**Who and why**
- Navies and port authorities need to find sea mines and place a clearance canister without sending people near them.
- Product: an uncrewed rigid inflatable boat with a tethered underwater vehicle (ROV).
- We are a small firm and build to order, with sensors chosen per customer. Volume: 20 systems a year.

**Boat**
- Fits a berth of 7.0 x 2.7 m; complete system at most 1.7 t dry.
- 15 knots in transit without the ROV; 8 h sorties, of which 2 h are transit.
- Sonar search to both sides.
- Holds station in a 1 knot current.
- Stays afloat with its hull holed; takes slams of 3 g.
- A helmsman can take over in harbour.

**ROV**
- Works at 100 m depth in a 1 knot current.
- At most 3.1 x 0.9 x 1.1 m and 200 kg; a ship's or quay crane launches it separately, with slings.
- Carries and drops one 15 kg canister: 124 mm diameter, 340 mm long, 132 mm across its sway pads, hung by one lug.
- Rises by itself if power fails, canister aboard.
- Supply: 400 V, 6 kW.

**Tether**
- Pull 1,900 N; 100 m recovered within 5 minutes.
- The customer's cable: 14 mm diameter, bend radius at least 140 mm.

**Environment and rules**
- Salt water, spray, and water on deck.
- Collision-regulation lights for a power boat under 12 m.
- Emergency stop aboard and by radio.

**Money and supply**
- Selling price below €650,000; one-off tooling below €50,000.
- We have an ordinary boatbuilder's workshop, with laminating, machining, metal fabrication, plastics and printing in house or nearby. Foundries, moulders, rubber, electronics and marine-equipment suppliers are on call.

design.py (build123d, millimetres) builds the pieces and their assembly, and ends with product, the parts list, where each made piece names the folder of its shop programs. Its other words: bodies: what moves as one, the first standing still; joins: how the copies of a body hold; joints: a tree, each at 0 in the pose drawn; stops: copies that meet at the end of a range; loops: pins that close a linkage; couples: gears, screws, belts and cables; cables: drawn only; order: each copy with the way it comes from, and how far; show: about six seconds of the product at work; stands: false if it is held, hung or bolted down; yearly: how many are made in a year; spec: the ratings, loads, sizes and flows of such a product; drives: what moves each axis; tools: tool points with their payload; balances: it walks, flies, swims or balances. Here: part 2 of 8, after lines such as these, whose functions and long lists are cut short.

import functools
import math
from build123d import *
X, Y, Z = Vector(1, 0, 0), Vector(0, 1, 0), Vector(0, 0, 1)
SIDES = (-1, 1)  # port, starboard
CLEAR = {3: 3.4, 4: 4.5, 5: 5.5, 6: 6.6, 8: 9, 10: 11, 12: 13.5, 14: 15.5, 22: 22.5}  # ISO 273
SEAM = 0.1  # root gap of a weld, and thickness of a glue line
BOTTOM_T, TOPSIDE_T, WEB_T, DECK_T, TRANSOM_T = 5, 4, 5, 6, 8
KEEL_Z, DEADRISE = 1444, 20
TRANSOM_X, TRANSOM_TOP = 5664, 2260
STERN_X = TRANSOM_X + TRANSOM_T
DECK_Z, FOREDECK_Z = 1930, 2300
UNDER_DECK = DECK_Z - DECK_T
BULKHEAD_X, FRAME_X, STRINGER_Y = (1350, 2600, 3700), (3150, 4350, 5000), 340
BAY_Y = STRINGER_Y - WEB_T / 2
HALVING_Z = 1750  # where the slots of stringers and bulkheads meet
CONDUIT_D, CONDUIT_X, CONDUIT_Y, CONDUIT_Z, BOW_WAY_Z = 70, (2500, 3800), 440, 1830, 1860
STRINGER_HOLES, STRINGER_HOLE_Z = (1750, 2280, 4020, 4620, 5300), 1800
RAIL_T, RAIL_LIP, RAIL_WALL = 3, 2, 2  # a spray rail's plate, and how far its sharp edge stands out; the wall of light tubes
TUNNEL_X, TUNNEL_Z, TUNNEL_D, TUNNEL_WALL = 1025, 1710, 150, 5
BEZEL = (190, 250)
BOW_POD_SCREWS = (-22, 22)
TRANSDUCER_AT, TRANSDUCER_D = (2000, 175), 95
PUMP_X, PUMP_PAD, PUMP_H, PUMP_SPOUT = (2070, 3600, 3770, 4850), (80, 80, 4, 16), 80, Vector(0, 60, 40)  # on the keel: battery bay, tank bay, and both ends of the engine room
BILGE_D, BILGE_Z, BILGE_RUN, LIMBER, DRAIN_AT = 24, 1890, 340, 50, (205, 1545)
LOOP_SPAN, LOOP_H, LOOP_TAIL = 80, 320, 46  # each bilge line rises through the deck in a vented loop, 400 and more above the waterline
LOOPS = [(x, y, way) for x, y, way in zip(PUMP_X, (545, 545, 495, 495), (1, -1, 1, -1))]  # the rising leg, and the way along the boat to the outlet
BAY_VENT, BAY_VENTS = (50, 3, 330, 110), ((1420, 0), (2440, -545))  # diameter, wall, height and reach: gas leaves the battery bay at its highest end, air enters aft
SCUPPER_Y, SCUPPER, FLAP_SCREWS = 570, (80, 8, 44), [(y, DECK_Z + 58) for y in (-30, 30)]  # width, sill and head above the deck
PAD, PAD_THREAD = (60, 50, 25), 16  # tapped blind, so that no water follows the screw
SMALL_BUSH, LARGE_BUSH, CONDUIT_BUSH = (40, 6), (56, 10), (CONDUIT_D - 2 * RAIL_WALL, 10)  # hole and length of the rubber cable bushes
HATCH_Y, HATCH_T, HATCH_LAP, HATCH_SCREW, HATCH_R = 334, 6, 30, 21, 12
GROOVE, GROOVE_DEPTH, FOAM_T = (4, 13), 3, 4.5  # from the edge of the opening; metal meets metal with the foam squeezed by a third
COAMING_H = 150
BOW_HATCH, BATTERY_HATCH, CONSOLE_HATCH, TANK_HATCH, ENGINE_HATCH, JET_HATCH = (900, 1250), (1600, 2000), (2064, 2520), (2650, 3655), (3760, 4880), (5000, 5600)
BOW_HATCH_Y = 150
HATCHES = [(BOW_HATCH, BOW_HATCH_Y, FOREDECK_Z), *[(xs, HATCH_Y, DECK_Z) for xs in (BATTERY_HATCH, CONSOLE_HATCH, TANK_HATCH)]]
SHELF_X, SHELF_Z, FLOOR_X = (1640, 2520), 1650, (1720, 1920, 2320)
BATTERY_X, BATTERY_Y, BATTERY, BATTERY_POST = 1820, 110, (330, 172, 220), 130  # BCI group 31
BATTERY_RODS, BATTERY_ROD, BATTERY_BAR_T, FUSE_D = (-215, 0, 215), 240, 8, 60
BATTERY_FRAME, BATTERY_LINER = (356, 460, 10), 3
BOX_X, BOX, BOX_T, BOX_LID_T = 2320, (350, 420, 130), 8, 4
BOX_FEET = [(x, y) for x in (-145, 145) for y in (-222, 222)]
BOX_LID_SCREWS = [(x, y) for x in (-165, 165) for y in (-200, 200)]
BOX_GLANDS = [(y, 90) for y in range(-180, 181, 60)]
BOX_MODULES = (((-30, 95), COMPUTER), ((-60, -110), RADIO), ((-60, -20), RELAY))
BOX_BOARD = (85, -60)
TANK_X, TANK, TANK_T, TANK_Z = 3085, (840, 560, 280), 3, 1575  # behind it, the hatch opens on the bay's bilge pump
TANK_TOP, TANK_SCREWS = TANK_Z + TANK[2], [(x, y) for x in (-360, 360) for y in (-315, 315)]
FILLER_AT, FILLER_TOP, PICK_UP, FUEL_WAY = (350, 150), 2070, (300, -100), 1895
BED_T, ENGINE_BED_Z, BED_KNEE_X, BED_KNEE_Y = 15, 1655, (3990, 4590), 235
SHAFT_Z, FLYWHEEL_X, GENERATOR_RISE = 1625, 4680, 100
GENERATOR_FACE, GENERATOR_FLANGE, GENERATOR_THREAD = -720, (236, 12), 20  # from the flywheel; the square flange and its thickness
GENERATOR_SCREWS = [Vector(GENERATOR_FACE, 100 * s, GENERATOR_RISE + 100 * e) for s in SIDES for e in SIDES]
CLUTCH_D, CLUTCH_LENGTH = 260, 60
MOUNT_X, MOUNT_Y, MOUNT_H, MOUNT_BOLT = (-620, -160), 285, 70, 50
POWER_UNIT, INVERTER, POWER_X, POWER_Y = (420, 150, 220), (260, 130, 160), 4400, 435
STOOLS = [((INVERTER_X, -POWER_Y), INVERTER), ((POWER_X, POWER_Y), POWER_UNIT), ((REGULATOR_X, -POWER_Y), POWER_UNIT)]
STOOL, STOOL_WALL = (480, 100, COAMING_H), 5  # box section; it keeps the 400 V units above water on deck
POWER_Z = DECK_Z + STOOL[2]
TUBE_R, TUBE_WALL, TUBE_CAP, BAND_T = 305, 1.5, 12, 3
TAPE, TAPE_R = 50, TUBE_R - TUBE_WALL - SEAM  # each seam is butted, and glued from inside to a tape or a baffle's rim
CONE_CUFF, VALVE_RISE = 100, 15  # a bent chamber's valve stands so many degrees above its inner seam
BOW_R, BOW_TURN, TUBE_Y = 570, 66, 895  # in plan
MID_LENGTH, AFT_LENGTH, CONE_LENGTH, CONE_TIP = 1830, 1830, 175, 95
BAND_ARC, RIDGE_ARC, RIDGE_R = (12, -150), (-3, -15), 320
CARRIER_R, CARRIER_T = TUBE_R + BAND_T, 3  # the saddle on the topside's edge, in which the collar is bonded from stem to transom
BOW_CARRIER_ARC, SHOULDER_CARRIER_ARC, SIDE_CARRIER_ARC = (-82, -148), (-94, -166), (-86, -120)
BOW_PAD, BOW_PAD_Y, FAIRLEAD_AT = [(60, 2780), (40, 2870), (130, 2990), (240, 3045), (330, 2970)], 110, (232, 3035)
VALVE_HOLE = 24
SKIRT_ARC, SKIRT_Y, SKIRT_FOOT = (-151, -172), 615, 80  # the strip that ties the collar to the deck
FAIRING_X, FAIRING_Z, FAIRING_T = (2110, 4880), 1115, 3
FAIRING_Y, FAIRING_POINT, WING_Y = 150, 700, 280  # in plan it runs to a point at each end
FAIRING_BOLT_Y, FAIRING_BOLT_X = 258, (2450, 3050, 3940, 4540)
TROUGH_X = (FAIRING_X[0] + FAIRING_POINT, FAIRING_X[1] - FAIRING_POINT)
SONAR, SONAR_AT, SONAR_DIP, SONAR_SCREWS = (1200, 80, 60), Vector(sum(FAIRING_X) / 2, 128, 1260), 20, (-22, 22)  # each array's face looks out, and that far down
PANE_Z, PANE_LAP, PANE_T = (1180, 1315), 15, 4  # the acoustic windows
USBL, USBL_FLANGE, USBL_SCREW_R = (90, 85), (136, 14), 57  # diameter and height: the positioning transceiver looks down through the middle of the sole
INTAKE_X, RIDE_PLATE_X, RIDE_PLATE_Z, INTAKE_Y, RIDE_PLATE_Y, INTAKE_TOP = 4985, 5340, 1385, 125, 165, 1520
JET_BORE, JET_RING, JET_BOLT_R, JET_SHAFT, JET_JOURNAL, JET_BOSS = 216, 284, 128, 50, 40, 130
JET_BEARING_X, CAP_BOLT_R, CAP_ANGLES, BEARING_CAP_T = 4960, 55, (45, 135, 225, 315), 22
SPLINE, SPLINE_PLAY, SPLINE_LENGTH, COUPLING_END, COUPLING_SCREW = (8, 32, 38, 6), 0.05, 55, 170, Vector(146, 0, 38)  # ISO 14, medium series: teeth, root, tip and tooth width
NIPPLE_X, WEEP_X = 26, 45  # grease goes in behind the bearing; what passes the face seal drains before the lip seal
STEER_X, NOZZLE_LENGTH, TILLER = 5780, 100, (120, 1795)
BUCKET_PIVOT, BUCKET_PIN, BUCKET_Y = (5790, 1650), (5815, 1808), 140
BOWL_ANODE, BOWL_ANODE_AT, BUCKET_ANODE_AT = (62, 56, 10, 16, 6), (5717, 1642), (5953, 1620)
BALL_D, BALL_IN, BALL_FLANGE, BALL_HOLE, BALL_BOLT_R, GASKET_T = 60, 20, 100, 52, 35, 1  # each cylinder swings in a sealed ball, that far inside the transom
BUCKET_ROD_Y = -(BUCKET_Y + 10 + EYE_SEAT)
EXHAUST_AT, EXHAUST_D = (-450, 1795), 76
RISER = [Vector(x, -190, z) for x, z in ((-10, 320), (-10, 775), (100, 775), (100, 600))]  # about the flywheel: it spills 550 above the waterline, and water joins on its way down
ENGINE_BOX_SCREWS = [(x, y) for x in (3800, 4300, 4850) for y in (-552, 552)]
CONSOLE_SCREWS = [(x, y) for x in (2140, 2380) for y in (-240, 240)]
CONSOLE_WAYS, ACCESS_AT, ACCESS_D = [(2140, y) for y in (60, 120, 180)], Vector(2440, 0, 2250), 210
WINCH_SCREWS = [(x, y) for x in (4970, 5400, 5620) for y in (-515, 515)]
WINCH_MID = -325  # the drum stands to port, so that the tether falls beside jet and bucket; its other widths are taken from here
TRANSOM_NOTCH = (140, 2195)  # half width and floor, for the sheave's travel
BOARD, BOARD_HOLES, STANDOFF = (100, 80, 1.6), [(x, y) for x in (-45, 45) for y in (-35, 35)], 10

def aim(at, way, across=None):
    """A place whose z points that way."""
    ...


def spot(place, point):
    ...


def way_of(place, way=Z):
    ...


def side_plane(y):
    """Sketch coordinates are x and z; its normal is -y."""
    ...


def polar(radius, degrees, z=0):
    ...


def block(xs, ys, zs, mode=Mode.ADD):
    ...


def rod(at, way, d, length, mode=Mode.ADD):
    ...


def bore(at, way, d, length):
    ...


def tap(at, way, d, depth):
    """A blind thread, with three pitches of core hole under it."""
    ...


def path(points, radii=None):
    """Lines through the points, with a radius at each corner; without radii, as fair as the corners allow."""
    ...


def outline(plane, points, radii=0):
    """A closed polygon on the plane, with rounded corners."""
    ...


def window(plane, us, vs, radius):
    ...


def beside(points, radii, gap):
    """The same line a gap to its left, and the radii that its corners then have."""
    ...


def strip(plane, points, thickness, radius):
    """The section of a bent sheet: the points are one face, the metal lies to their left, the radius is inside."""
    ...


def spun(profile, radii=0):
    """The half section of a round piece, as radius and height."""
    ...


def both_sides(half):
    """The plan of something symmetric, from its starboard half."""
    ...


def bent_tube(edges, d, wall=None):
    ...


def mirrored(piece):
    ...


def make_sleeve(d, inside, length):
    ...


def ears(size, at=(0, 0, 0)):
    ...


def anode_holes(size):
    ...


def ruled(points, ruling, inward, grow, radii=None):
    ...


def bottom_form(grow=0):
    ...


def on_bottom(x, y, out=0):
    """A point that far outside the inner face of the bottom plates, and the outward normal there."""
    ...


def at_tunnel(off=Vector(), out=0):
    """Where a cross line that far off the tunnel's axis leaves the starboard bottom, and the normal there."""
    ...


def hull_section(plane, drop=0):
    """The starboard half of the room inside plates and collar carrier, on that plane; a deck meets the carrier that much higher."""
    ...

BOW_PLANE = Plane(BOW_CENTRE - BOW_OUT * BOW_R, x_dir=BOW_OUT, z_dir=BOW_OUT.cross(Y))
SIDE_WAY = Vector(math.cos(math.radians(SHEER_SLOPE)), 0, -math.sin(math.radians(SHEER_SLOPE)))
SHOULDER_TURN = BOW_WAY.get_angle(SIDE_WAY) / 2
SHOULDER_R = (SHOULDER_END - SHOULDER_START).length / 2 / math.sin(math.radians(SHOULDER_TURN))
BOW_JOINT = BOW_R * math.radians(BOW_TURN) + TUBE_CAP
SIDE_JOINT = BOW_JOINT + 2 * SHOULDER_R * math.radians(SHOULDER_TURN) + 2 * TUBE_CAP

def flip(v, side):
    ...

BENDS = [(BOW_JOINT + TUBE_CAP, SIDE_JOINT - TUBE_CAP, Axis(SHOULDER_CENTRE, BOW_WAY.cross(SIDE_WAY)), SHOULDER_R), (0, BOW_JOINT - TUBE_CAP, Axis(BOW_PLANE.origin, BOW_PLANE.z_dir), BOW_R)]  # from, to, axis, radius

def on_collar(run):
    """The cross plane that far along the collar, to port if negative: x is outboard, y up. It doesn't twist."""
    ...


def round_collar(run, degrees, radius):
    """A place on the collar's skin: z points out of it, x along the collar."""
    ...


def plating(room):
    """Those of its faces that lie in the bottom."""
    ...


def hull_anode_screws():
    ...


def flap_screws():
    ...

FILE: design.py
def make_transom():
    plane = Plane.YZ.offset(TRANSOM_X)
    tube = on_collar(SIDE_JOINT + (TRANSOM_X - on_collar(SIDE_JOINT).origin.X) / SIDE_WAY.X).origin
    edge = [(853, 1746), (888, 1990), (700, TRANSOM_TOP)]
    with BuildPart() as transom:
        extrude(outline(plane, [(0, KEEL_Z - 9), *edge, *[(-y, z) for y, z in edge[::-1]]]), TRANSOM_T, X)
        block((TRANSOM_X, STERN_X), (-RIDE_PLATE_Y - SEAM, RIDE_PLATE_Y + SEAM), (1400, INTAKE_TOP + SEAM), Mode.SUBTRACT)
        bore((TRANSOM_X, 0, SHAFT_Z), X, JET_RING + 2 * SEAM, TRANSOM_T)
        for s in SIDES:
            bore((TRANSOM_X, s * TUBE_Y, tube.Z), X, 2 * (TUBE_R + BAND_T), TRANSOM_T)
            bore((TRANSOM_X, s * DRAIN_AT[0], DRAIN_AT[1]), X, 24.2, TRANSOM_T)
            extrude(window(plane, [s * SCUPPER_Y + t * SCUPPER[0] / 2 for t in SIDES], [DECK_Z + z for z in SCUPPER[1:]], 15), TRANSOM_T, X, mode=Mode.SUBTRACT)
        for at, d in [*[(at, CLEAR[8]) for at in hull_anode_screws()], *[(at, 6) for at in flap_screws()]]:
            bore(at, -X, d, TRANSOM_T)
        for ball in (STEER_ANCHOR, BUCKET_ANCHOR):
            for at, d in [(X * BALL_IN, BALL_HOLE + 0.4), *[(at, CLEAR[6]) for at in ball_bolts()]]:
                bore(ball + at, X, d, TRANSOM_T)
        bore((TRANSOM_X, *EXHAUST_AT), X, EXHAUST_D + 2 * SEAM, TRANSOM_T)
        extrude(window(plane, [WINCH_MID + s * TRANSOM_NOTCH[0] for s in SIDES], (TRANSOM_NOTCH[1], TRANSOM_TOP + 20), 10), TRANSOM_T, X, mode=Mode.SUBTRACT)
    return transom.part


def make_scupper_flap():
    """It hangs from its thick edge, and the sea presses it shut."""
    half, z = SCUPPER[0] / 2 + 10, FLAP_SCREWS[0][1]
    with BuildPart() as flap:
        extrude(window(Plane.YZ, (-half, half), (DECK_Z - 2, z + 9), 6), 2, X)
        extrude(window(Plane.YZ, (-half, half), (z - 9, z + 9), 6), 4, X)
        for at in FLAP_SCREWS:
            bore((0, *at), X, CLEAR[6], 4)
    return flap.part


def make_drain_plug():
    """Socket and plug are drawn as one."""
    with BuildPart() as plug:
        revolve(spun([(0, -12), (12, -12), (12, 0), (22, 0), (22, 4), (14, 4), (14, 8), (0, 8)]), Axis.Z)
        block((-5, 5), (-5, 5), (8, 16))
    return plug.part


def make_stringer():
    plane = side_plane(WEB_T / 2)
    with BuildPart() as stringer:
        extrude(hull_section(side_plane(STRINGER_Y + WEB_T / 2)).translate(Y * -STRINGER_Y), WEB_T, -Y)
        block((BULKHEAD_X[0] + 0.1, TRANSOM_X), (-WEB_T, WEB_T), (1400, UNDER_DECK), Mode.INTERSECT)
        for x in BULKHEAD_X[1:]:
            block((x - WEB_T - SEAM, x + SEAM), (-WEB_T, WEB_T), (HALVING_Z, UNDER_DECK), Mode.SUBTRACT)
        for x in STRINGER_HOLES:
            extrude(window(plane, (x - 110, x + 110), (STRINGER_HOLE_Z - 65, STRINGER_HOLE_Z + 65), 60), WEB_T, -Y, mode=Mode.SUBTRACT)
        for x in PUMP_X:  # the side bays drain to the pumps
            extrude(window(plane, (x - LIMBER / 2, x + LIMBER / 2), (KEEL_Z, on_bottom(x, STRINGER_Y)[0].Z + LIMBER), 20), WEB_T, -Y, mode=Mode.SUBTRACT)
    return stringer.part


def make_bulkhead(x, top=UNDER_DECK):
    """Its aft face stands at x."""
    with BuildPart() as bulkhead:
        extrude(hull_section(Plane.YZ.offset(x - WEB_T)), WEB_T, X)
        mirror(about=Plane.XZ)
        block((x - WEB_T, x), (-1000, 1000), (1400, top), Mode.INTERSECT)
        if x == BULKHEAD_X[0]:
            bore((x, 0, BOW_WAY_Z), -X, SMALL_BUSH[0], WEB_T)
            bore(on_bottom(x, 0)[0], -X, LIMBER / 2, WEB_T)  # the forepeak drains aft
        else:
            bore((x, CONDUIT_Y, CONDUIT_Z), -X, CONDUIT_D + 2 * SEAM, WEB_T)
            for s in SIDES:
                block((x - WEB_T, x), (s * (BAY_Y - SEAM), s * (BAY_Y + WEB_T + SEAM)), (1400, HALVING_Z + SEAM), Mode.SUBTRACT)
        if x == BULKHEAD_X[2]:
            bore((x, PICK_UP[1], FUEL_WAY), -X, SMALL_BUSH[0], WEB_T)
    return bulkhead.part


def make_side_frame():
    with BuildPart() as frame:
        extrude(hull_section(Plane.YZ.offset(FRAME_X[1])).translate(X * (-FRAME_X[1] - WEB_T / 2)), WEB_T, X)
        block((-WEB_T, WEB_T), (BAY_Y + WEB_T + 0.1, 1000), (1400, UNDER_DECK), Mode.INTERSECT)
        bore((-WEB_T, CONDUIT_Y, CONDUIT_Z), X, CONDUIT_D + 14, 2 * WEB_T)
        bore((-WEB_T, 680, CONDUIT_Z - 10), X, 110, 2 * WEB_T)
    return frame.part


def make_floor(x):
    """A web from stringer to stringer under the battery shelf; its aft face stands at x."""
    with BuildPart() as floor:
        extrude(hull_section(Plane.YZ.offset(x - WEB_T)), WEB_T, X)
        mirror(about=Plane.XZ)
        block((x - WEB_T, x), (SEAM - BAY_Y, BAY_Y - SEAM), (1400, SHELF_Z - DECK_T), Mode.INTERSECT)
        bore(on_bottom(x, 0)[0], -X, LIMBER, WEB_T)
    return floor.part


def pump_place(x):
    """The top of its pad, which rests on both bottom plates."""
    return Pos(x, 0, on_bottom(x - PUMP_PAD[0] / 2, PUMP_PAD[1] / 2)[0].Z + PUMP_PAD[2])


def pump_pad_section():
    """Bevelled to the deadrise; bilge water passes under it."""
    length, width, edge, bevel = PUMP_PAD
    half = [(width / 2 - bevel, -edge - bevel * math.tan(math.radians(DEADRISE))), (width / 2, -edge), (width / 2, 0)]
    return [*half, *[(-y, z) for y, z in half[::-1]]]


def make_pump_pad():
    with BuildPart() as pad:
        extrude(outline(Plane.YZ, pump_pad_section()), PUMP_PAD[0] / 2, both=True)
    return pad.part


def make_conduit():
    return make_sleeve(CONDUIT_D, CONDUIT_D - 2 * RAIL_WALL, CONDUIT_X[1] - CONDUIT_X[0])


def hatch_screws(xs, y):
    """All round, outside the seal; a narrow hatch needs none at its ends."""
    count = round((xs[1] - xs[0]) / 330) + 1
    ends = [(x + e * HATCH_SCREW, 0) for x, e in zip(xs, SIDES)] if y == HATCH_Y else []
    return [(xs[0] + k * (xs[1] - xs[0]) / (count - 1), s * (y + HATCH_SCREW)) for k in range(count) for s in SIDES] + ends


def round_opening(xs, y, out, z=0):
    return window(Plane.XY.offset(z), (xs[0] - out, xs[1] + out), (-y - out, y + out), HATCH_R + out)


def seal_groove(xs, y, z=0):
    extrude(round_opening(xs, y, GROOVE[1], z) - round_opening(xs, y, GROOVE[0], z), GROOVE_DEPTH, Z, mode=Mode.SUBTRACT)


def make_hatch_seal(xs, y):
    """Drawn unsqueezed, from the floor of its groove."""
    with BuildPart() as seal:
        extrude(round_opening(xs, y, GROOVE[1] - 0.5, GROOVE_DEPTH) - round_opening(xs, y, GROOVE[0] + 0.5, GROOVE_DEPTH), FOAM_T, -Z)
    return seal.part


def make_coaming(length):
    with BuildPart() as coaming:
        extrude(window(side_plane(WEB_T / 2), (-length / 2, length / 2), (0, COAMING_H), 0), WEB_T, -Y)
    return coaming.part


COAMING_SIDE, COAMING_END = ENGINE_HATCH[1] - ENGINE_HATCH[0] + 2 * WEB_T, 2 * (HATCH_Y - SEAM)


def make_earth_boss():
    with BuildPart() as boss:
        revolve(spun([(0, 0), (18, 0), (18, 4), (10, 4), (10, 18), (4, 18), (4, 34), (0, 34)]), Axis.Z)
    return boss.part


def power_screws():
    return [screw for at, size in STOOLS for screw in ears(size, (*at, POWER_Z))]


def stool_threads():
    return [*ears(POWER_UNIT), *ears(INVERTER)]


def make_stool():
    """Its top is z = 0, and is tapped for either unit."""
    length, width, height = STOOL
    with BuildPart() as stool:
        for wall, mode in ((0, Mode.ADD), (STOOL_WALL, Mode.SUBTRACT)):
            extrude(window(Plane.YZ, (wall - width / 2, width / 2 - wall), (wall - height, -wall), 2 * STOOL_WALL - wall), length / 2, both=True, mode=mode)
        for at in stool_threads():
            bore(at, -Z, 6, STOOL_WALL)
    return stool.part


def make_deck():
    plane = Plane.XY.offset(UNDER_DECK)
    with BuildPart() as deck:
        extrude(hull_section(plane), DECK_T, Z)
        mirror(about=Plane.XZ)
        block((0, BULKHEAD_X[0] + 0.1), (-1000, 1000), (UNDER_DECK, DECK_Z), Mode.SUBTRACT)
        for xs in (BATTERY_HATCH, CONSOLE_HATCH, TANK_HATCH, ENGINE_HATCH, JET_HATCH):
            extrude(round_opening(xs, HATCH_Y, 0, UNDER_DECK), DECK_T, Z, mode=Mode.SUBTRACT)
        for x, y in [*[at for xs, y, z in HATCHES[1:] for at in hatch_screws(xs, y)], *ENGINE_BOX_SCREWS]:
            bore((x, y, DECK_Z), -Z, 6, DECK_T)
        for x, y in WINCH_SCREWS:
            bore((x, y, DECK_Z), -Z, CLEAR[8], DECK_T)
        for x, y, d in [*[(x + leg * way * LOOP_SPAN, y, BILGE_D) for x, y, way in LOOPS for leg in (0, 1)], *[(*at, BAY_VENT[0]) for at in BAY_VENTS]]:
            bore((x, y, DECK_Z), -Z, d + 2 * SEAM, DECK_T)
    return deck.part


def make_foredeck():
    plane = Plane.XY.offset(FOREDECK_Z - DECK_T)
    with BuildPart() as deck:
        extrude(hull_section(plane, DECK_T), DECK_T, Z)
        mirror(about=Plane.XZ)
        block((0, BULKHEAD_X[0] + 10), (-1000, 1000), (FOREDECK_Z - DECK_T, FOREDECK_Z), Mode.INTERSECT)
        extrude(window(plane, BOW_HATCH, (-BOW_HATCH_Y, BOW_HATCH_Y), HATCH_R), DECK_T, Z, mode=Mode.SUBTRACT)
        for x, y in hatch_screws(BOW_HATCH, BOW_HATCH_Y):
            bore((x, y, FOREDECK_Z), -Z, 6, DECK_T)
    return deck.part


def make_hatch(xs, y):
    with BuildPart() as hatch:
        extrude(window(Plane.XY, (xs[0] - HATCH_LAP, xs[1] + HATCH_LAP), (-y - HATCH_LAP, y + HATCH_LAP), 20), HATCH_T, Z)
        for at in hatch_screws(xs, y):
            bore((*at, 0), Z, CLEAR[6], HATCH_T)
        seal_groove(xs, y)
        if xs == TANK_HATCH:
            bore((TANK_X + FILLER_AT[0], FILLER_AT[1], 0), Z, LARGE_BUSH[0], HATCH_T)
        if xs == CONSOLE_HATCH:
            for at in CONSOLE_SCREWS:
                bore((*at, 0), Z, CLEAR[8], HATCH_T)
            for at in CONSOLE_WAYS:
                bore((*at, 0), Z, 22, HATCH_T)
    return hatch.part


def rail_room(stations, out, lift):
    """The triangle between the bottom plate, a level floor and an upright side. It runs out at both ends, where the welds close it."""
    skin = bottom_form(BOTTOM_T)
    floor = [Vector(x, 0, min(point.Z for point, _ in skin.find_intersection_points(Axis((x, y, 0), Z)))) + lift for x, y, _ in (*stations[:-2], stations[-1])]
    plan = [Vector(x, y + width + out) for x, y, width in stations]
    return (ruled(floor, Y, Z * 300, 0) & ruled(plan, Z, Y * -100, 0)).cut(skin)


def make_spray_rail(stations, side):
    """The level underside, whose square outer edge sheds the spray."""
    faces = [face for face in rail_room(stations, RAIL_T + RAIL_LIP, Vector()).faces() if abs(face.normal_at().Y) < 1e-6 and face.normal_at().Z < -0.5]
    with BuildPart() as rail:
        add(Solid.thicken(Shell(faces), RAIL_T))
    return rail.part if side > 0 else mirrored(rail.part)


def make_rail_side(stations, side):
    """It stands on the rail, and closes it up to the bottom plate."""
    first, second = (Vector(x, y + width) for x, y, width in stations[:2])
    lift = Vector(RAIL_T * (second - first).normalized().Y, 0, SEAM / 2)  # its square edge clears the rail where that rises most
    faces = [face for face in rail_room(stations, 0, lift).faces() if abs(face.normal_at().Z) < 1e-6 and face.normal_at().Y > 0.5]
    with BuildPart() as rail:
        add(Solid.thicken(Shell(faces), RAIL_T))
    return rail.part if side > 0 else mirrored(rail.part)


def tunnel_end():
    """The plane on which the tunnel's starboard end is sawn, about the tunnel's middle."""
    point, normal = at_tunnel()
    return Plane(Y * (point.Y + (BOTTOM_T + 1) / normal.Y), z_dir=normal)


def make_tunnel():
    with BuildPart() as tunnel:
        rod((0, -400, 0), Y, TUNNEL_D, 800)
        bore((0, -400, 0), Y, TUNNEL_D - 2 * TUNNEL_WALL, 800)
        for s in SIDES:
            split(bisect_by=Plane(flip(tunnel_end().origin, s), z_dir=flip(tunnel_end().z_dir, s)), keep=Keep.BOTTOM)
        for y in BOW_POD_SCREWS:
            bore((0, y, 0), Z, CLEAR[8], TUNNEL_D)
        bore((0, 0, 0), Z, 18, TUNNEL_D)
    return tunnel.part


@functools.cache
def make_bezel(side):
    if side < 0:
        return mirrored(make_bezel(1))
    with BuildPart() as oval:
        with BuildSketch(Plane((TUNNEL_X, 0, TUNNEL_Z), x_dir=X, z_dir=Y)):
            Ellipse(BEZEL[0] / 2, BEZEL[1] / 2)
            Circle(TUNNEL_D / 2 + 4.5, mode=Mode.SUBTRACT)
        extrude(amount=500)
    with BuildPart() as bezel:
        add(Solid.thicken(plating(bottom_form(BOTTOM_T + SEAM) & oval.part), BOTTOM_T))
    return bezel.part


def make_bow_pod():
    with BuildPart() as pod:
        revolve(outline(Plane.YZ, [(-45, 0), (-45, 28), (70, 28), (70, 0)], [0, 0, 24, 0]), Axis.Y)
        extrude(window(Plane.XY, (-17, 17), (-38, 38), 16), TUNNEL_D / 2, Z)
        rod((0, -100, 0), Y, TUNNEL_D - 2 * TUNNEL_WALL, 200, Mode.INTERSECT)
        bore((0, -45, 0), Y, 14.1, 30)
        for y in BOW_POD_SCREWS:
            bore((0, y, TUNNEL_D / 2), -Z, 8, 24)
    return pod.part


def blades(count, root, tip, z, chord, lead, thickness):
    """Twisted blades about z, of constant lead."""
    stations = [(root, 0.6), (root + 0.35 * (tip - root), 0.85), (root + 0.7 * (tip - root), 1), (tip, 0.75)]
    with BuildPart() as blade:
        for radius, share in stations:
            with BuildSketch(Plane.YZ.offset(radius)):
                with Locations((0, z)):
                    Rectangle(chord * share, thickness, rotation=math.degrees(math.atan2(lead, 2 * math.pi * radius)))
        loft()
        rod((0, 0, z - chord), Z, 2 * tip - 1, 2 * chord, Mode.INTERSECT)
    return [blade.part.rotate(Axis.Z, 360 * k / count) for k in range(count)]


def make_bow_propeller():
    with BuildPart() as propeller:
        revolve(spun([(0, -28), (7, -28), (7, 0.5), (24, 0.5), (24, 55), (0, 55)], [0, 0, 0, 0, 18, 0]), Axis.Z)
        add(blades(3, 18, 67, 22, 56, 110, 4))
    return propeller.part


def make_bed(length, y, holes, thread):
    """A ledge that is welded to a stringer; its top is z = 0, its holes lie on y = 0."""
    with BuildPart() as bed:
        extrude(window(Plane.XY, (-length / 2, length / 2), (-(BAY_Y - y - 0.1), BAY_Y - y - 0.1), 3), BED_T, -Z)
        for x in holes:
            bore((x, 0, 0), -Z, thread, BED_T)
    return bed.part


ENGINE_BED_X = FLYWHEEL_X + sum(MOUNT_X) / 2


def make_engine_bed():
    return make_bed(700, MOUNT_Y, [FLYWHEEL_X - ENGINE_BED_X + x + s * MOUNT_BOLT for x in MOUNT_X for s in SIDES], 10)


def make_bed_knee():
    floor = lambda y: (y, KEEL_Z + y * math.tan(math.radians(DEADRISE)) + SEAM)
    top = ENGINE_BED_Z - BED_T
    with BuildPart() as knee:
        extrude(outline(Plane.YZ.offset(-WEB_T / 2), [floor(BED_KNEE_Y), floor(BAY_Y - SEAM), (BAY_Y - SEAM, top), (BED_KNEE_Y, top)]), WEB_T, X)
    return knee.part


def make_tank_bed():
    return make_bed(TANK[0], TANK_SCREWS[1][1], [x for x, y in TANK_SCREWS[::2]], 8)


def make_shelf():
    with BuildPart() as shelf:
        extrude(window(Plane.XY.offset(SHELF_Z), SHELF_X, (-BAY_Y + 0.1, BAY_Y - 0.1), 5), DECK_T, -Z)
        for x, y in BOX_FEET:
            bore((BOX_X + x, y, SHELF_Z), -Z, 6, DECK_T)
        for y in (-275, 275):
            for x in (2100, 2430):
                extrude(window(Plane.XY.offset(SHELF_Z), (x - 65, x + 65), (y - 35, y + 35), 30), DECK_T, -Z, mode=Mode.SUBTRACT)
        extrude(window(Plane.XY.offset(SHELF_Z), (PUMP_X[0] - 55, PUMP_X[0] + 55), (-80, 80), 20), DECK_T, -Z, mode=Mode.SUBTRACT)
    return shelf.part


def make_backing_pad():
    length, width, height = PAD
    with BuildPart() as pad:
        block((-length / 2, length / 2), (-width / 2, width / 2), (0, height))
        tap((0, 0, 0), Z, 8, PAD_THREAD)
    return pad.part


# Keel fairing


def under_wing(y, depth=FAIRING_T):
    """The height of what lies that deep under the flat of the bottom."""
    return KEEL_Z - (BOTTOM_T + depth) / math.cos(math.radians(DEADRISE)) + y * math.tan(math.radians(DEADRISE))


def fairing_section():
    return [(0, FAIRING_Z), (FAIRING_Y, FAIRING_Z), (FAIRING_Y, under_wing(FAIRING_Y)), (WING_Y, under_wing(WING_Y))]


def sonar_place(side):
    """In the middle of the array's face."""
    return aim(flip(SONAR_AT, side), flip(Y.rotate(Axis.X, -SONAR_DIP), side), X)


def sonar_screws():
    """In the array's ends: place and way out."""
    return [(Vector(e * SONAR[0] / 2, y, -SONAR[2] / 2), X * e) for e in SIDES for y in SONAR_SCREWS]


def pane_outline(y, lap):
    half = SONAR[0] / 2 - PANE_LAP - 5 + lap
    return window(side_plane(y), (SONAR_AT.X - half, SONAR_AT.X + half), (PANE_Z[0] - lap, PANE_Z[1] + lap), 20 + lap)


def make_fairing():
    """The starboard half of the trough; turned end for end, it serves to port."""
    with BuildPart() as fairing:
        extrude(strip(Plane.YZ.offset(TROUGH_X[0]), fairing_section(), FAIRING_T, 6), TROUGH_X[1] - TROUGH_X[0], X)
        extrude(pane_outline(FAIRING_Y, 0), 2 * FAIRING_T, -Y, mode=Mode.SUBTRACT)
        for x in FAIRING_BOLT_X[1:-1]:
            bore(*on_bottom(x, FAIRING_BOLT_Y, BOTTOM_T - 1), CLEAR[8], FAIRING_T + 2)
        for at, d in [(Vector(), USBL[0] + 1), *[(at, CLEAR[6]) for at in usbl_screws()[:2]]]:
            bore(at + (SONAR_AT.X, 0, FAIRING_Z), Z, d, FAIRING_T)
    return fairing.part


def make_sonar_pane():
    with BuildPart() as pane:
        extrude(pane_outline(PANE_T / 2, PANE_LAP), PANE_T, -Y)
    return pane.part


def make_fairing_frame():
    """Two of them stiffen the trough, and carry the arrays between them. Water, air and the lead pass its middle and its corners."""
    y, low = FAIRING_Y - FAIRING_T - SEAM, FAIRING_Z + FAIRING_T
    half = [(y - 15, low), (y, low + 15), (y, under_wing(0) - 5)]
    with BuildPart() as frame:
        extrude(outline(Plane.YZ, [*half, *[(-y, z) for y, z in half[::-1]]]), DECK_T / 2, both=True)
        bore((-DECK_T, 0, SONAR_AT.Z + 100), X, 90, 2 * DECK_T)
        for at in [spot(sonar_place(s), at) for s in SIDES for at, way in sonar_screws()[:2]]:
            bore((-DECK_T, at.Y, at.Z), X, CLEAR[8], 2 * DECK_T)
    return frame.part


def make_fairing_sole():
    with BuildPart() as sole:
        extrude(outline(Plane.XY, both_sides([(0, FAIRING_Y), (FAIRING_POINT, FAIRING_T)])), FAIRING_T, Z)
        bore((80, 0, 0), Z, 30, FAIRING_T)  # it floods and drains
    return sole.part


POINT_WAY = Vector(FAIRING_POINT, FAIRING_T - FAIRING_Y, 0)


def make_fairing_wall():
    low = FAIRING_Z + FAIRING_T
    with BuildPart() as wall:
        extrude(outline(side_plane(0), [(0.4, low), (POINT_WAY.length, low), (POINT_WAY.length, under_wing(0)), (0.4, under_wing(-POINT_WAY.Y) - SEAM)]), FAIRING_T / 2, both=True)
    return wall.part


def wall_place(end, side):
    return aim((TROUGH_X[end > 0], side * (FAIRING_Y - FAIRING_T / 2), 0), Z, Vector(end * POINT_WAY.X, side * POINT_WAY.Y, 0))


def wing_place(end, side):
    """x runs toward the point, y up the bottom from the keel."""
    return aim((TROUGH_X[end > 0], 0, under_wing(0, FAIRING_T / 2)), (X * end).cross(flip(Y.rotate(Axis.X, DEADRISE), side)), X * end)


def make_fairing_wing():
    """It carries the trough's flange on beside each point."""
    slope = 1 / math.cos(math.radians(DEADRISE))
    bolt = spot(wing_place(1, 1).inverse(), on_bottom(FAIRING_BOLT_X[-1], FAIRING_BOLT_Y)[0])
    with BuildPart() as wing:
        extrude(outline(Plane.XY, [(0, (FAIRING_Y - 2 * FAIRING_T) * slope), (FAIRING_POINT, 0.7), (FAIRING_POINT, WING_Y * slope), (0, WING_Y * slope)], [0, 0, 10, 0]), FAIRING_T / 2, both=True)
        bore((bolt.X, bolt.Y, -FAIRING_T), Z, CLEAR[8], 2 * FAIRING_T)
    return wing.part


def make_sonar_array():
    """It looks along z from its face, z = 0."""
    length, width, depth = SONAR
    with BuildPart() as array:
        extrude(window(Plane.YZ, (-width / 2, width / 2), (-depth, 0), 5), length / 2, both=True)
        for at, way in sonar_screws():
            bore(at, -way, 8, 18)
    return array.part


def usbl_screws():
    return [polar(USBL_SCREW_R, a) for a in CAP_ANGLES]


def make_transceiver():
    """z = 0 is the inside of the sole."""
    (d, height), (flange, thickness), face = USBL, USBL_FLANGE, -FAIRING_T - 6
    with BuildPart() as transceiver:
        revolve(spun([(0, face), (d / 2, face), (d / 2, 0), (flange / 2, 0), (flange / 2, thickness), (d / 2, thickness), (d / 2, height), (0, height)], [0, 5, 0, 0, 2, 0, 6, 0]), Axis.Z)
        for at in usbl_screws():
            bore(at, Z, 6, thickness)
    return transceiver.part


def make_transducer():
    """A ball on a through-hull stem; z = 0 is the outside of the plate."""
    with BuildPart() as transducer:
        with Locations((0, 0, TRANSDUCER_D / 2)):
            Sphere(TRANSDUCER_D / 2)
        rod((0, 0, 0), Z, 50, 15)
        rod((0, 0, 0), -Z, 24, 35)
    return transducer.part


def make_bilge_pump():
    with BuildPart() as pump:
        revolve(spun([(0, 0), (38, 0), (38, 25), (30, 30), (30, PUMP_H), (0, PUMP_H)], [0, 0, 0, 0, 8, 0]), Axis.Z)
        rod(PUMP_SPOUT, -Y, 19, PUMP_SPOUT.Y)
    return pump.part


def make_vented_loop():
    """z = 0 is the top of the deck. The valve on its crown lets air in, so that the sea can't siphon back."""
    half = LOOP_SPAN / 2
    with BuildPart() as loop:
        add(bent_tube(path([(-half, 0, -LOOP_TAIL), (-half, 0, LOOP_H), (half, 0, LOOP_H), (half, 0, -LOOP_TAIL)], half - 10), BILGE_D, 2.5))
        rod((0, 0, LOOP_H + BILGE_D / 2 - 2.4), Z, 12, 12)
        rod((0, 0, LOOP_H + BILGE_D / 2 + 8), Z, 22, 14)
    return loop.part


def make_battery_vent():
    """z = 0 is the top of the deck. A float in its mouth shuts it against a sea."""
    d, wall, height, reach = BAY_VENT
    with BuildPart() as vent:
        add(bent_tube(path([(0, 0, -DECK_T), (0, 0, height), (reach, 0, height), (reach, 0, height - 80)], d), d, wall))
        add(Pos(reach, 0, height - 130) * make_sleeve(d + 20, d - wall, 60))
    return vent.part


# Collar pieces


def tube_end(wall):
    return spun([(0, 0), (TUBE_R - wall, 0), (TUBE_R - wall, TUBE_CAP - wall - SEAM / 2), (0, TUBE_CAP - wall - SEAM / 2)], [0, 0, 10 - wall, 0])


@functools.cache
def bent_chamber(radius, turn, wall=0):
    """The outside of a curved chamber, or with a wall the air in it."""
    with BuildPart() as chamber:
        revolve(Face(Wire.make_circle(TUBE_R - wall, Plane(polar(radius, -turn), x_dir=-Z, z_dir=polar(1, 90 - turn)))), Axis.Z, 2 * turn)
        for s in SIDES:
            add(aim(polar(radius, s * turn), polar(1, s * (turn + 90)), -Z) * Solid.revolve(tube_end(wall), 360, Axis.Z))
    return chamber.part


def bow_chamber(side, wall=0):
    """From the stem to one side."""
    with BuildPart() as chamber:
        add(bent_chamber(BOW_R, BOW_TURN, wall))
        split(bisect_by=Plane(Y * side * (wall + SEAM / 2), z_dir=Y * side))
        fillet(chamber.faces().sort_by(Axis((0, 0, 0), Y * side))[0].edges(), 10 - wall)
    return chamber.part


def bent_valve(radius, degrees):
    way = -X.rotate(Axis.Y, VALVE_RISE)
    return Rot(0, 0, degrees) * aim(X * radius + way * TUBE_R, way, Y)


BOW_FORM, BOW_VALVE = {s: functools.partial(bow_chamber, s) for s in SIDES}, {s: bent_valve(BOW_R, s * BOW_TURN / 2) for s in SIDES}
SHOULDER_FORM, SHOULDER_VALVE = functools.partial(bent_chamber, SHOULDER_R, SHOULDER_TURN), bent_valve(SHOULDER_R, 0)


def make_bent_panel(form, valve=None):
    """Half of a curved chamber, with its end walls: the upper one has the valve."""
    with BuildPart() as panel:
        add(form())
        add(form(TUBE_WALL), mode=Mode.SUBTRACT)
        split(bisect_by=Plane.XY.offset(SEAM / 2))
        if valve is not None:
            bore(spot(valve, Z * 5), -way_of(valve), VALVE_HOLE, 15)
    return panel.part


def make_seam_tape(form):
    """Inside a curved chamber, all round its seam."""
    with BuildPart() as tape:
        add(form(TUBE_WALL + SEAM))
        add(form(2 * TUBE_WALL + SEAM), mode=Mode.SUBTRACT)
        for s in SIDES:
            split(bisect_by=Plane(Z * s * TAPE / 2, z_dir=Z * -s))
    return tape.part


def make_straight_chamber(length):
    """One panel, rolled up; its seam lies opposite the valve, under the rubbing band."""
    with BuildPart() as chamber:
        rod(X * SEAM / 2, X, 2 * TUBE_R, length - SEAM)
        bore((0, 0, 0), X, 2 * (TUBE_R - TUBE_WALL), length)
        bore((length / 2, -TUBE_R - 5, 0), Y, VALVE_HOLE, 15)
    return chamber.part


BAFFLE = [(TAPE_R, -TAPE), (TAPE_R, 0), (0, 0)], [5]
STERN_CONE = [(TUBE_R, 0), (TUBE_R, CONE_CUFF), (CONE_TIP, CONE_CUFF + CONE_LENGTH), (0, CONE_CUFF + CONE_LENGTH)], [130, 90]


def cone_form(cone, wall=0):
    points, radii = beside(*cone, wall)
    with BuildPart() as form:
        revolve(spun([(0, points[0][1]), *points], [0, 0, *radii, 0]), Axis.Z)
    return form.part


def make_cone(cone):
    """The baffle that shuts a straight chamber, or the end of the last."""
    with BuildPart() as skin:
        add(cone_form(cone))
        add(cone_form(cone, TUBE_WALL), mode=Mode.SUBTRACT)
    return skin.part


def wrap_section(arc, ridge, inner=TUBE_R, thickness=BAND_T):
    """A strip that lies on the collar between two angles, with or without the rubbing ridge."""
    curve = lambda r, a, b: Edge.make_three_point_arc(polar(r, a), polar(r, (a + b) / 2), polar(r, b))
    line = lambda r, a, s, b: Edge.make_line(polar(r, a), polar(s, b))
    (a, b), (c, d), out = arc, RIDGE_ARC, inner + thickness
    back = [curve(out, b, d), line(out, d, RIDGE_R, d + 2), curve(RIDGE_R, d + 2, c - 2), line(RIDGE_R, c - 2, out, c), curve(out, c, a)] if ridge else [curve(out, b, a)]
    return Face(Wire([curve(inner, a, b), line(inner, b, out, b), *back, line(out, a, inner, a)]))


@functools.cache
def make_wrap(start, end, arc, ridge=False, side=1):
    if side < 0:
        return mirrored(make_wrap(start, end, arc, ridge))
    stops = sorted({start, end, *[run for bend in BENDS for run in bend[:2] if start < run < end]})
    with BuildPart() as wrap:
        for a, b in zip(stops, stops[1:]):
            section, bend = on_collar(a) * wrap_section(arc, ridge), [bend for bend in BENDS if bend[0] <= a < bend[1]]
            if bend:
                revolve(section, bend[0][2], math.degrees((b - a) / bend[0][3]))
            else:
                extrude(section, b - a, on_collar(a).z_dir)
    return wrap.part


def bow_carrier_place():
    return round_collar(0, -90, CARRIER_R)


def shoulder_carrier_place(side):
    return round_collar(side * (BOW_JOINT + SIDE_JOINT) / 2, sum(SHOULDER_CARRIER_ARC) / 2, CARRIER_R)


def carrier_plan(place, run, degrees):
    """A point of a pressed carrier, as the press sees it."""
    at = spot(place.inverse(), round_collar(run, degrees, CARRIER_R + CARRIER_T / 2).position)
    return Vector(at.X, at.Y)


def pressed_carrier(place, runs, arc, bend):
    """Pressed a little too large, and trimmed along the pull."""
    (start, end), (a, b), middle, steps = runs, arc, sum(runs) / 2, [k / 12 for k in range(13)]
    turn = math.degrees((end - middle + 20) / bend[3])
    rim = [*[[carrier_plan(place, start + k * (end - start), degrees) for k in steps] for degrees in arc], *[[carrier_plan(place, run, a + k * (b - a)) for k in steps] for run in runs]]
    section = (on_collar(middle) * wrap_section((a + 3, b - 3), False, CARRIER_R, CARRIER_T)).rotate(bend[2], -turn)
    with BuildPart() as carrier:
        add(place.inverse() * Solid.revolve(section, 2 * turn, bend[2]))
        extrude(Face(Wire([Edge.make_spline(points) for points in rim])), CARRIER_R, Z, both=True, mode=Mode.INTERSECT)
    return carrier.part


BOW_CARRIER, SHOULDER_CARRIER = ((-BOW_JOINT, BOW_JOINT), BOW_CARRIER_ARC, BENDS[1]), ((BOW_JOINT + 3 * SEAM, SIDE_JOINT - 2 * SEAM), SHOULDER_CARRIER_ARC, BENDS[0])


def make_bow_carrier():
    return pressed_carrier(bow_carrier_place(), *BOW_CARRIER)


def make_shoulder_carrier():
    """Turned end for end, it serves to port."""
    return pressed_carrier(shoulder_carrier_place(1), *SHOULDER_CARRIER)


def side_carrier_length():
    return round((TRANSOM_X - round_collar(SIDE_JOINT, SIDE_CARRIER_ARC[1], CARRIER_R).position.X) / SIDE_WAY.X - 2 * SEAM, 1)


def side_carrier_place(side):
    return round_collar(side * (SIDE_JOINT + side_carrier_length() / 2), sum(SIDE_CARRIER_ARC) / 2, CARRIER_R)

def side_carrier_section():
    """The rolls leave a flat of 10 at each edge."""
    half = math.radians(SIDE_CARRIER_ARC[0] - SIDE_CARRIER_ARC[1]) / 2
    corner, leg = CARRIER_R / math.cos(half) - CARRIER_R, CARRIER_R * math.tan(half) + 10
    return [(s * leg * math.cos(half), corner - abs(s) * leg * math.sin(half)) for s in (-1, 0, 1)]


def make_side_carrier():
    with BuildPart() as carrier:
        extrude(strip(Plane.YZ.offset(-side_carrier_length() / 2), side_carrier_section(), CARRIER_T, CARRIER_R), side_carrier_length(), X)
    return carrier.part


def make_bow_band():
    start, end, axis, radius = BENDS[1]
    with BuildPart() as band:
        revolve((on_collar(0) * wrap_section(BAND_ARC, True)).rotate(axis, -BOW_TURN), axis, 2 * BOW_TURN)
    return band.part


@functools.cache
def make_side_band(side):
    if side < 0:
        return mirrored(make_side_band(1))
    length = MID_LENGTH + AFT_LENGTH
    cone = [(TUBE_R, length - 300), (TUBE_R, length - CONE_LENGTH), (CONE_TIP, length), (20, length)]
    radii = STERN_CONE[1]
    with BuildPart() as band:
        extrude(wrap_section(BAND_ARC, True), length - 245, Z)
        for thickness, (a, b) in ((BAND_T, BAND_ARC), (RIDGE_R - TUBE_R, (RIDGE_ARC[0] - 2, RIDGE_ARC[1] + 2))):  # band and ridge run on round the cone
            outer, outer_radii = beside(cone, radii, -thickness)
            revolve(spun([*cone, *outer[::-1]], [0, *radii, 0, 0, *outer_radii[::-1], 0]).rotate(Axis.Z, b), Axis.Z, a - b)
    with BuildPart() as placed:
        add(on_collar(SIDE_JOINT).location * band.part)
    return placed.part


@functools.cache
def make_skirt(side):
    """Glued to the collar's inboard side and to the deck, it keeps the collar from rolling off the topside."""
    if side < 0:
        return mirrored(make_skirt(1))
    start = on_collar(SIDE_JOINT + 20)
    xs = (start.origin.X + 10, TRANSOM_X - 15)
    with BuildPart() as skirt:
        block(xs, (SKIRT_Y, SKIRT_Y + BAND_T), (DECK_Z, start.origin.Z))
        bore(start.origin - SIDE_WAY * 50, SIDE_WAY, 2 * TUBE_R + BAND_T, MID_LENGTH + AFT_LENGTH)
        block(xs, (SKIRT_Y, SKIRT_Y + SKIRT_FOOT), (DECK_Z, DECK_Z + BAND_T))
        extrude(start * wrap_section(SKIRT_ARC, False), TRANSOM_X - 5 - start.origin.X, SIDE_WAY)
    return skirt.part


def saddle(length, width, height, radius):
    """A pad whose underside lies on the collar."""
    extrude(window(Plane.XY.offset(height), (-length / 2, length / 2), (-width / 2, width / 2), width / 3), height + 12, -Z)
    bore((-length, 0, -radius), X, 2 * radius, 2 * length)


def make_valve():
    with BuildPart() as valve:
        rod((0, 0, -4), Z, 63, 12)
        bore((-50, 0, -TUBE_R), X, 2 * TUBE_R, 100)
        rod((0, 0, 2), -Z, VALVE_HOLE - 0.4, 40)
        rod((0, 0, 8), Z, 40, 6)
    return valve.part


def make_handle():
    length, height, radius = 130, 34, TUBE_R + BAND_T
    with BuildPart() as handle:
        saddle(length + 30, 70, 6, radius)
        add(bent_tube(path([(-length / 2, 0, 3), (-length / 2 + 22, 0, height), (length / 2 - 22, 0, height), (length / 2, 0, 3)], 20), 16))
        bore((-length, 0, -radius), X, 2 * radius, 2 * length)
    return handle.part


def make_bow_pad():
    x, z = FAIRLEAD_AT
    with BuildPart() as pad:
        extrude(outline(side_plane(BOW_PAD_Y), BOW_PAD, [0, 150, 250, 40, 0]), 2 * BOW_PAD_Y, -Y)
        extrude(outline(Plane.YZ, [(-BOW_PAD_Y, 2845), (-BOW_PAD_Y + 15, 2990), (0, z + 30), (BOW_PAD_Y - 15, 2990), (BOW_PAD_Y, 2845)], [0, 60, 80, 60, 0]), 400, X, mode=Mode.INTERSECT)
        add(bent_tube(path([(x, -45, z - 35), (x, -30, z + 35), (x, 30, z + 35), (x, 45, z - 35)], 22), 18))
        add(Solid.make_torus(BOW_R, TUBE_R, BOW_PLANE), mode=Mode.SUBTRACT)
    return pad.part


def make_cleat_pad():
    with BuildPart() as pad:
        saddle(300, 110, 20, TUBE_R)
    return pad.part


def make_cleat():
    with BuildPart() as cleat:
        extrude(window(Plane.XY, (-110, 110), (-25, 25), 20), 5, Z)
        for s in SIDES:
            rod((s * 45, 0, 5), Z, 20, 30)
        revolve(outline(Plane.XY.offset(40), [(-120, 0), (-120, 7), (-45, 13), (45, 13), (120, 7), (120, 0)], [0, 5, 0, 0, 5, 0]), Axis((0, 0, 40), X))
    return cleat.part


# Tank and control box


def make_tank_body():
    length, width, height = TANK
    wall = [(-width / 2, height), (-width / 2, 0), (width / 2, 0), (width / 2, height)]
    with BuildPart() as body:
        extrude(strip(Plane.YZ.offset(TANK_T - length / 2), wall, TANK_T, TANK_T + 1), length - 2 * TANK_T, X)
    return body.part


def make_tank_baffle():
    """Fuel and air pass its cut corners."""
    y, low, high, cut = TANK[1] / 2 - TANK_T - SEAM, TANK_T, TANK[2] - 5, 50
    with BuildPart() as baffle:
        extrude(outline(Plane.YZ, [(cut - y, low), (y - cut, low), (y, low + cut), (y, high - cut), (y - cut, high), (cut - y, high), (-y, high - cut), (-y, low + cut)]), TANK_T, X)
    return baffle.part


def make_tank_end():
    with BuildPart() as end:
        extrude(window(Plane.YZ, (-TANK[1] / 2, TANK[1] / 2), (0, TANK[2]), [7, 7, 0, 0]), TANK_T, X)
    return end.part


def make_tank_top():
    with BuildPart() as top:
        extrude(window(Plane.XY, (-TANK[0] / 2 - 8, TANK[0] / 2 + 8), (-330, 330), 10), DECK_T, Z)
        for at in TANK_SCREWS:
            bore((*at, 0), Z, CLEAR[8], DECK_T)
        bore((*FILLER_AT, 0), Z, 50.5, DECK_T)
        bore((*PICK_UP, 0), Z, 24.5, DECK_T)
    return top.part


def make_filler():
    """Its neck rises through the hatch, so that it fills and breathes above the deck."""
    top = FILLER_TOP - TANK_TOP - DECK_T
    with BuildPart() as filler:
        revolve(spun([(20, -DECK_T), (25, -DECK_T), (25, 0), (36, 0), (36, 6), (24.9, 6), (24.9, top - 24), (23, top - 24), (23, top - 22), (24.9, top - 22), (24.9, top), (0, top), (0, top - 10), (20, top - 10)]), Axis.Z)
    return filler.part


def make_pick_up():
    height = FUEL_WAY - TANK_TOP - DECK_T
    with BuildPart() as fitting:
        rod((0, 0, 0), Z, 36, height + 10)
        rod((0, 0, 0), -Z, 24, DECK_T)
        rod((0, 0, 0), -Z, 10, DECK_T + TANK[2] - 15)
        for s in SIDES:
            rod((0, s * 6, height), X, 8, 40)  # feed and return
    return fitting.part


def box_board_holes():
    return [Vector(BOX_BOARD[0] + x, BOX_BOARD[1] + y, BOX_T) for x, y in BOARD_HOLES]


def box_module_screws():
    return [p for at, size in BOX_MODULES for p in ears(size, (*at, BOX_T))]


def box_threads():
    """Place, way in, diameter and depth; all but the glands' are blind."""
    return [*[(Vector(*at, BOX[2]), -Z, 4, 10) for at in BOX_LID_SCREWS], *[(at, -Z, 4, 6) for at in box_module_screws()], *[(at, -Z, 3, 6) for at in box_board_holes()],
            *[(Vector(e * BOX[0] / 2, *at), X * -e, 12, BOX_T) for e in SIDES for at in BOX_GLANDS]]


def box_plan(inset, z):
    return window(Plane.XY.offset(z), (inset - BOX[0] / 2, BOX[0] / 2 - inset), (inset - BOX[1] / 2, BOX[1] / 2 - inset), 10)


def make_box_body():
    with BuildPart() as body:
        extrude(box_plan(0, 0), BOX[2], Z)
        extrude(box_plan(BOX_T, BOX_T), BOX[2], Z, mode=Mode.SUBTRACT)
        for at in BOX_LID_SCREWS:
            rod((*at, 0), Z, 18, BOX[2])
        for x, y in BOX_FEET:
            extrude(window(Plane.XY, (x - 14, x + 14), (y - 14, y + 14), 6), 4, Z)
            bore((x, y, 0), Z, CLEAR[6], 4)
        for threaded in box_threads():
            bore(*threaded)
    return body.part


def make_box_lid():
    with BuildPart() as lid:
        extrude(box_plan(0, 0), BOX_LID_T, Z)
        for at in BOX_LID_SCREWS:
            bore((*at, 0), Z, CLEAR[4], BOX_LID_T)
    return lid.part


def battery_plan(out=0, y=0):
    return window(Plane.XY, (-BATTERY[0] / 2 - out, BATTERY[0] / 2 + out), (y - BATTERY[1] / 2 - out, y + BATTERY[1] / 2 + out), 5 + out)


def make_battery_frame():
    length, width, height = BATTERY_FRAME
    with BuildPart() as frame:
        extrude(window(Plane.XY, (-length / 2, length / 2), (-width / 2, width / 2), 10), height, Z)
        for s in SIDES:
            extrude(battery_plan(BATTERY_LINER + SEAM, s * BATTERY_Y), height, Z, mode=Mode.SUBTRACT)
        for y in BATTERY_RODS:
            bore((0, y, 0), Z, 6, height)
    return frame.part


def make_battery_liner():
    """It takes up the scatter of the battery's case."""
    with BuildPart() as liner:
        extrude(battery_plan(BATTERY_LINER) - battery_plan(), BATTERY_FRAME[2], Z)
    return liner.part


def make_battery():
    height = BATTERY[2]
    with BuildPart() as battery:
        extrude(battery_plan(), height, Z)
        for s in SIDES:
            rod((s * BATTERY_POST, 0, height), Z, 18, 20)
    return battery.part


def make_battery_bar():
    with BuildPart() as bar:
        extrude(window(Plane.XY, (-20, 20), (BATTERY_RODS[0] - 20, BATTERY_RODS[-1] + 20), 8), BATTERY_BAR_T, Z)
        for y in BATTERY_RODS:
            bore((0, y, 0), Z, CLEAR[6], BATTERY_BAR_T)
    return bar.part


def make_fuse_block():
    with BuildPart() as fuses:
        revolve(spun([(9, 0), (FUSE_D / 2, 0), (FUSE_D / 2, 28), (0, 28), (0, 21), (9, 21)], [0, 0, 5, 0, 0, 0]), Axis.Z)
    return fuses.part


# Engine and waterjet


def clutch_housing():
    """On the flywheel housing. Open, the clutch lets the engine turn the generator while the jet stands still."""
    r = CLUTCH_D / 2
    with BuildPart() as clutch:
        revolve(outline(Plane.XY, [(0, 40.1), (0, r + 18), (10, r + 18), (10, r), (CLUTCH_LENGTH, r), (CLUTCH_LENGTH, 40.1)], [0, 0, 2, 3, 12, 0]), Axis.X)
        block((15, 45), (-25, 25), (r - 10, r + 20))  # the coil's socket
    return clutch.part


def make_engine():
    """The origin is on the crank's axis, in the face of the flywheel housing."""
    foot = ENGINE_BED_Z + MOUNT_H - SHAFT_Z
    with BuildPart() as engine:
        rod((0, 0, 0), -X, 300, 90)
        extrude(outline(Plane.YZ.offset(-90), [(-75, -135), (75, -135), (150, -50), (150, 130), (115, 300), (-115, 300), (-150, 130), (-150, -50)], 15), 630, -X)  # block and sump
        extrude(window(Plane.XY.offset(300), (-705, -105), (-125, 125), 20), 110, Z)  # head
        extrude(window(Plane.YZ.offset(-125), (-95, 95), (400, 490), [0, 0, 35, 35]), 560, -X)  # rocker cover
        rod((-190, -205, 335), -X, 130, 480)  # heat exchanger
        rod((-170, 190, 350), -X, 90, 470)  # inlet manifold
        for k in range(4):
            rod((-220 - 130 * k, -205, 335), Y, 46, 395)
        rod((-40, -190, 320), -X, 150, 60)  # turbocharger
        rod(RISER[0] + X * 45, -X, 90, 235)
        add(bent_tube(path(RISER, 50), EXHAUST_D))
        add(bent_tube(path([(-230, -245, 350), (-230, -245, 655), (100, -245, 655), RISER[-1] + Z * 55], 20), 25))  # cooling water
        rod((-140, 100, 150), Z, 110, 230)  # sea water strainer
        rod((-60, 175, 30), -X, 95, 230)  # starter
        rod((-400, 140, 190), Y, 90, 120)  # oil filter
        for x in MOUNT_X:
            block((x - 30, x + 30), (-MOUNT_Y - 30, MOUNT_Y + 30), (foot, foot + 15))
            for s in SIDES:
                bore((x, s * MOUNT_Y, foot), Z, CLEAR[12], 15)
        bore((0, 0, 0), -X, 80.2, 60)
        add(clutch_housing())
        for at in GENERATOR_SCREWS:
            tap(at, X, 10, GENERATOR_THREAD)
    return engine.part


def make_generator():
    """Geared up 2:1 from the crank's nose and above it, out of the bilge. With its 50 N m it gives 10 kW from 1000 rpm of the engine."""
    side, thickness = GENERATOR_FLANGE
    with BuildPart() as generator:
        rod((GENERATOR_FACE, 0, GENERATOR_RISE), -X, 230, 140)
        extrude(window(Plane.YZ.offset(GENERATOR_FACE), (-side / 2, side / 2), (GENERATOR_RISE - side / 2, GENERATOR_RISE + side / 2), 18), thickness, -X)
        for at in GENERATOR_SCREWS:
            bore(at, -X, CLEAR[10], thickness)
        block((-830, -750), (-50, 50), (GENERATOR_RISE + 100, GENERATOR_RISE + 165))
        for k in range(5):
            add(aim((-740 - 22 * k, 0, GENERATOR_RISE), -X) * make_sleeve(244, 220, 8))
    return generator.part


def spline(x, length, play, mode=Mode.ADD):
    """It centres on its root; the play comes off the shaft."""
    teeth, root, tip, width = SPLINE
    with BuildSketch(Plane.YZ.offset(x)) as section:
        with PolarLocations(root / 2, teeth):
            Rectangle(2 * (tip - root), width - play)
        Circle((tip - 8 * play) / 2, mode=Mode.INTERSECT)
        Circle((root - play) / 2)
    extrude(section.sketch, length, X, mode=mode)


def make_coupling():
    """The clutch's output, with its rubber coupling; the splined hub drives the jet shaft, and a set screw keeps it from fretting."""
    start, end = CLUTCH_LENGTH + 1, CLUTCH_LENGTH + 60
    with BuildPart() as coupling:
        revolve(outline(Plane.XY, [(-58, 0), (-58, 40), (start, 40), (start, 85), (end, 85), (end, 38), (COUPLING_END, 38), (COUPLING_END, 0)], [0, 0, 0, 8, 8, 0, 2, 0]), Axis.X)
        spline(COUPLING_END - SPLINE_LENGTH - 7, SPLINE_LENGTH + 7, 0, Mode.SUBTRACT)
        bore(COUPLING_SCREW, -Z, 10, 24)
    return coupling.part


def make_engine_mount():
    with BuildPart() as mount:
        extrude(window(Plane.XY, (-MOUNT_BOLT - 16, MOUNT_BOLT + 16), (-32, 32), 15), 5, Z)
        revolve(spun([(0, 5), (32, 5), (26, 50), (14, 52), (14, MOUNT_H), (6, MOUNT_H), (6, MOUNT_H + 32), (0, MOUNT_H + 32)]), Axis.Z)
        for s in SIDES:
            bore((s * MOUNT_BOLT, 0, 0), Z, CLEAR[10], 5)
    return mount.part


def round_shaft(x, radius, degrees):
    return Vector(x, radius * math.cos(math.radians(degrees)), SHAFT_Z + radius * math.sin(math.radians(degrees)))


JET_BOLTS = [round_shaft(STERN_X, JET_BOLT_R, a) for a in (50, 130, 230, 310)]
CAP_BOLTS = [round_shaft(JET_BEARING_X, CAP_BOLT_R, a) for a in CAP_ANGLES]
STEER_ANCHOR = Vector(TRANSOM_X - BALL_IN, *TILLER)
BUCKET_ANCHOR = Vector(TRANSOM_X - BALL_IN, BUCKET_ROD_Y, BUCKET_PIN[1])
NIPPLE_AT = round_shaft(JET_BEARING_X + NIPPLE_X, JET_BOSS / 2 + 3, 90)
BOWL_ANODES = [aim((BOWL_ANODE_AT[0], s * (BUCKET_Y - 1), BOWL_ANODE_AT[1]), Y * s, X) for s in SIDES]
BUCKET_ANODE = aim((BUCKET_ANODE_AT[0], BUCKET_Y + 10, BUCKET_ANODE_AT[1]), Y, Z)
BOWL_ANODE_SCREWS = [place * Pos(at) for place in BOWL_ANODES for at in anode_holes(BOWL_ANODE)]
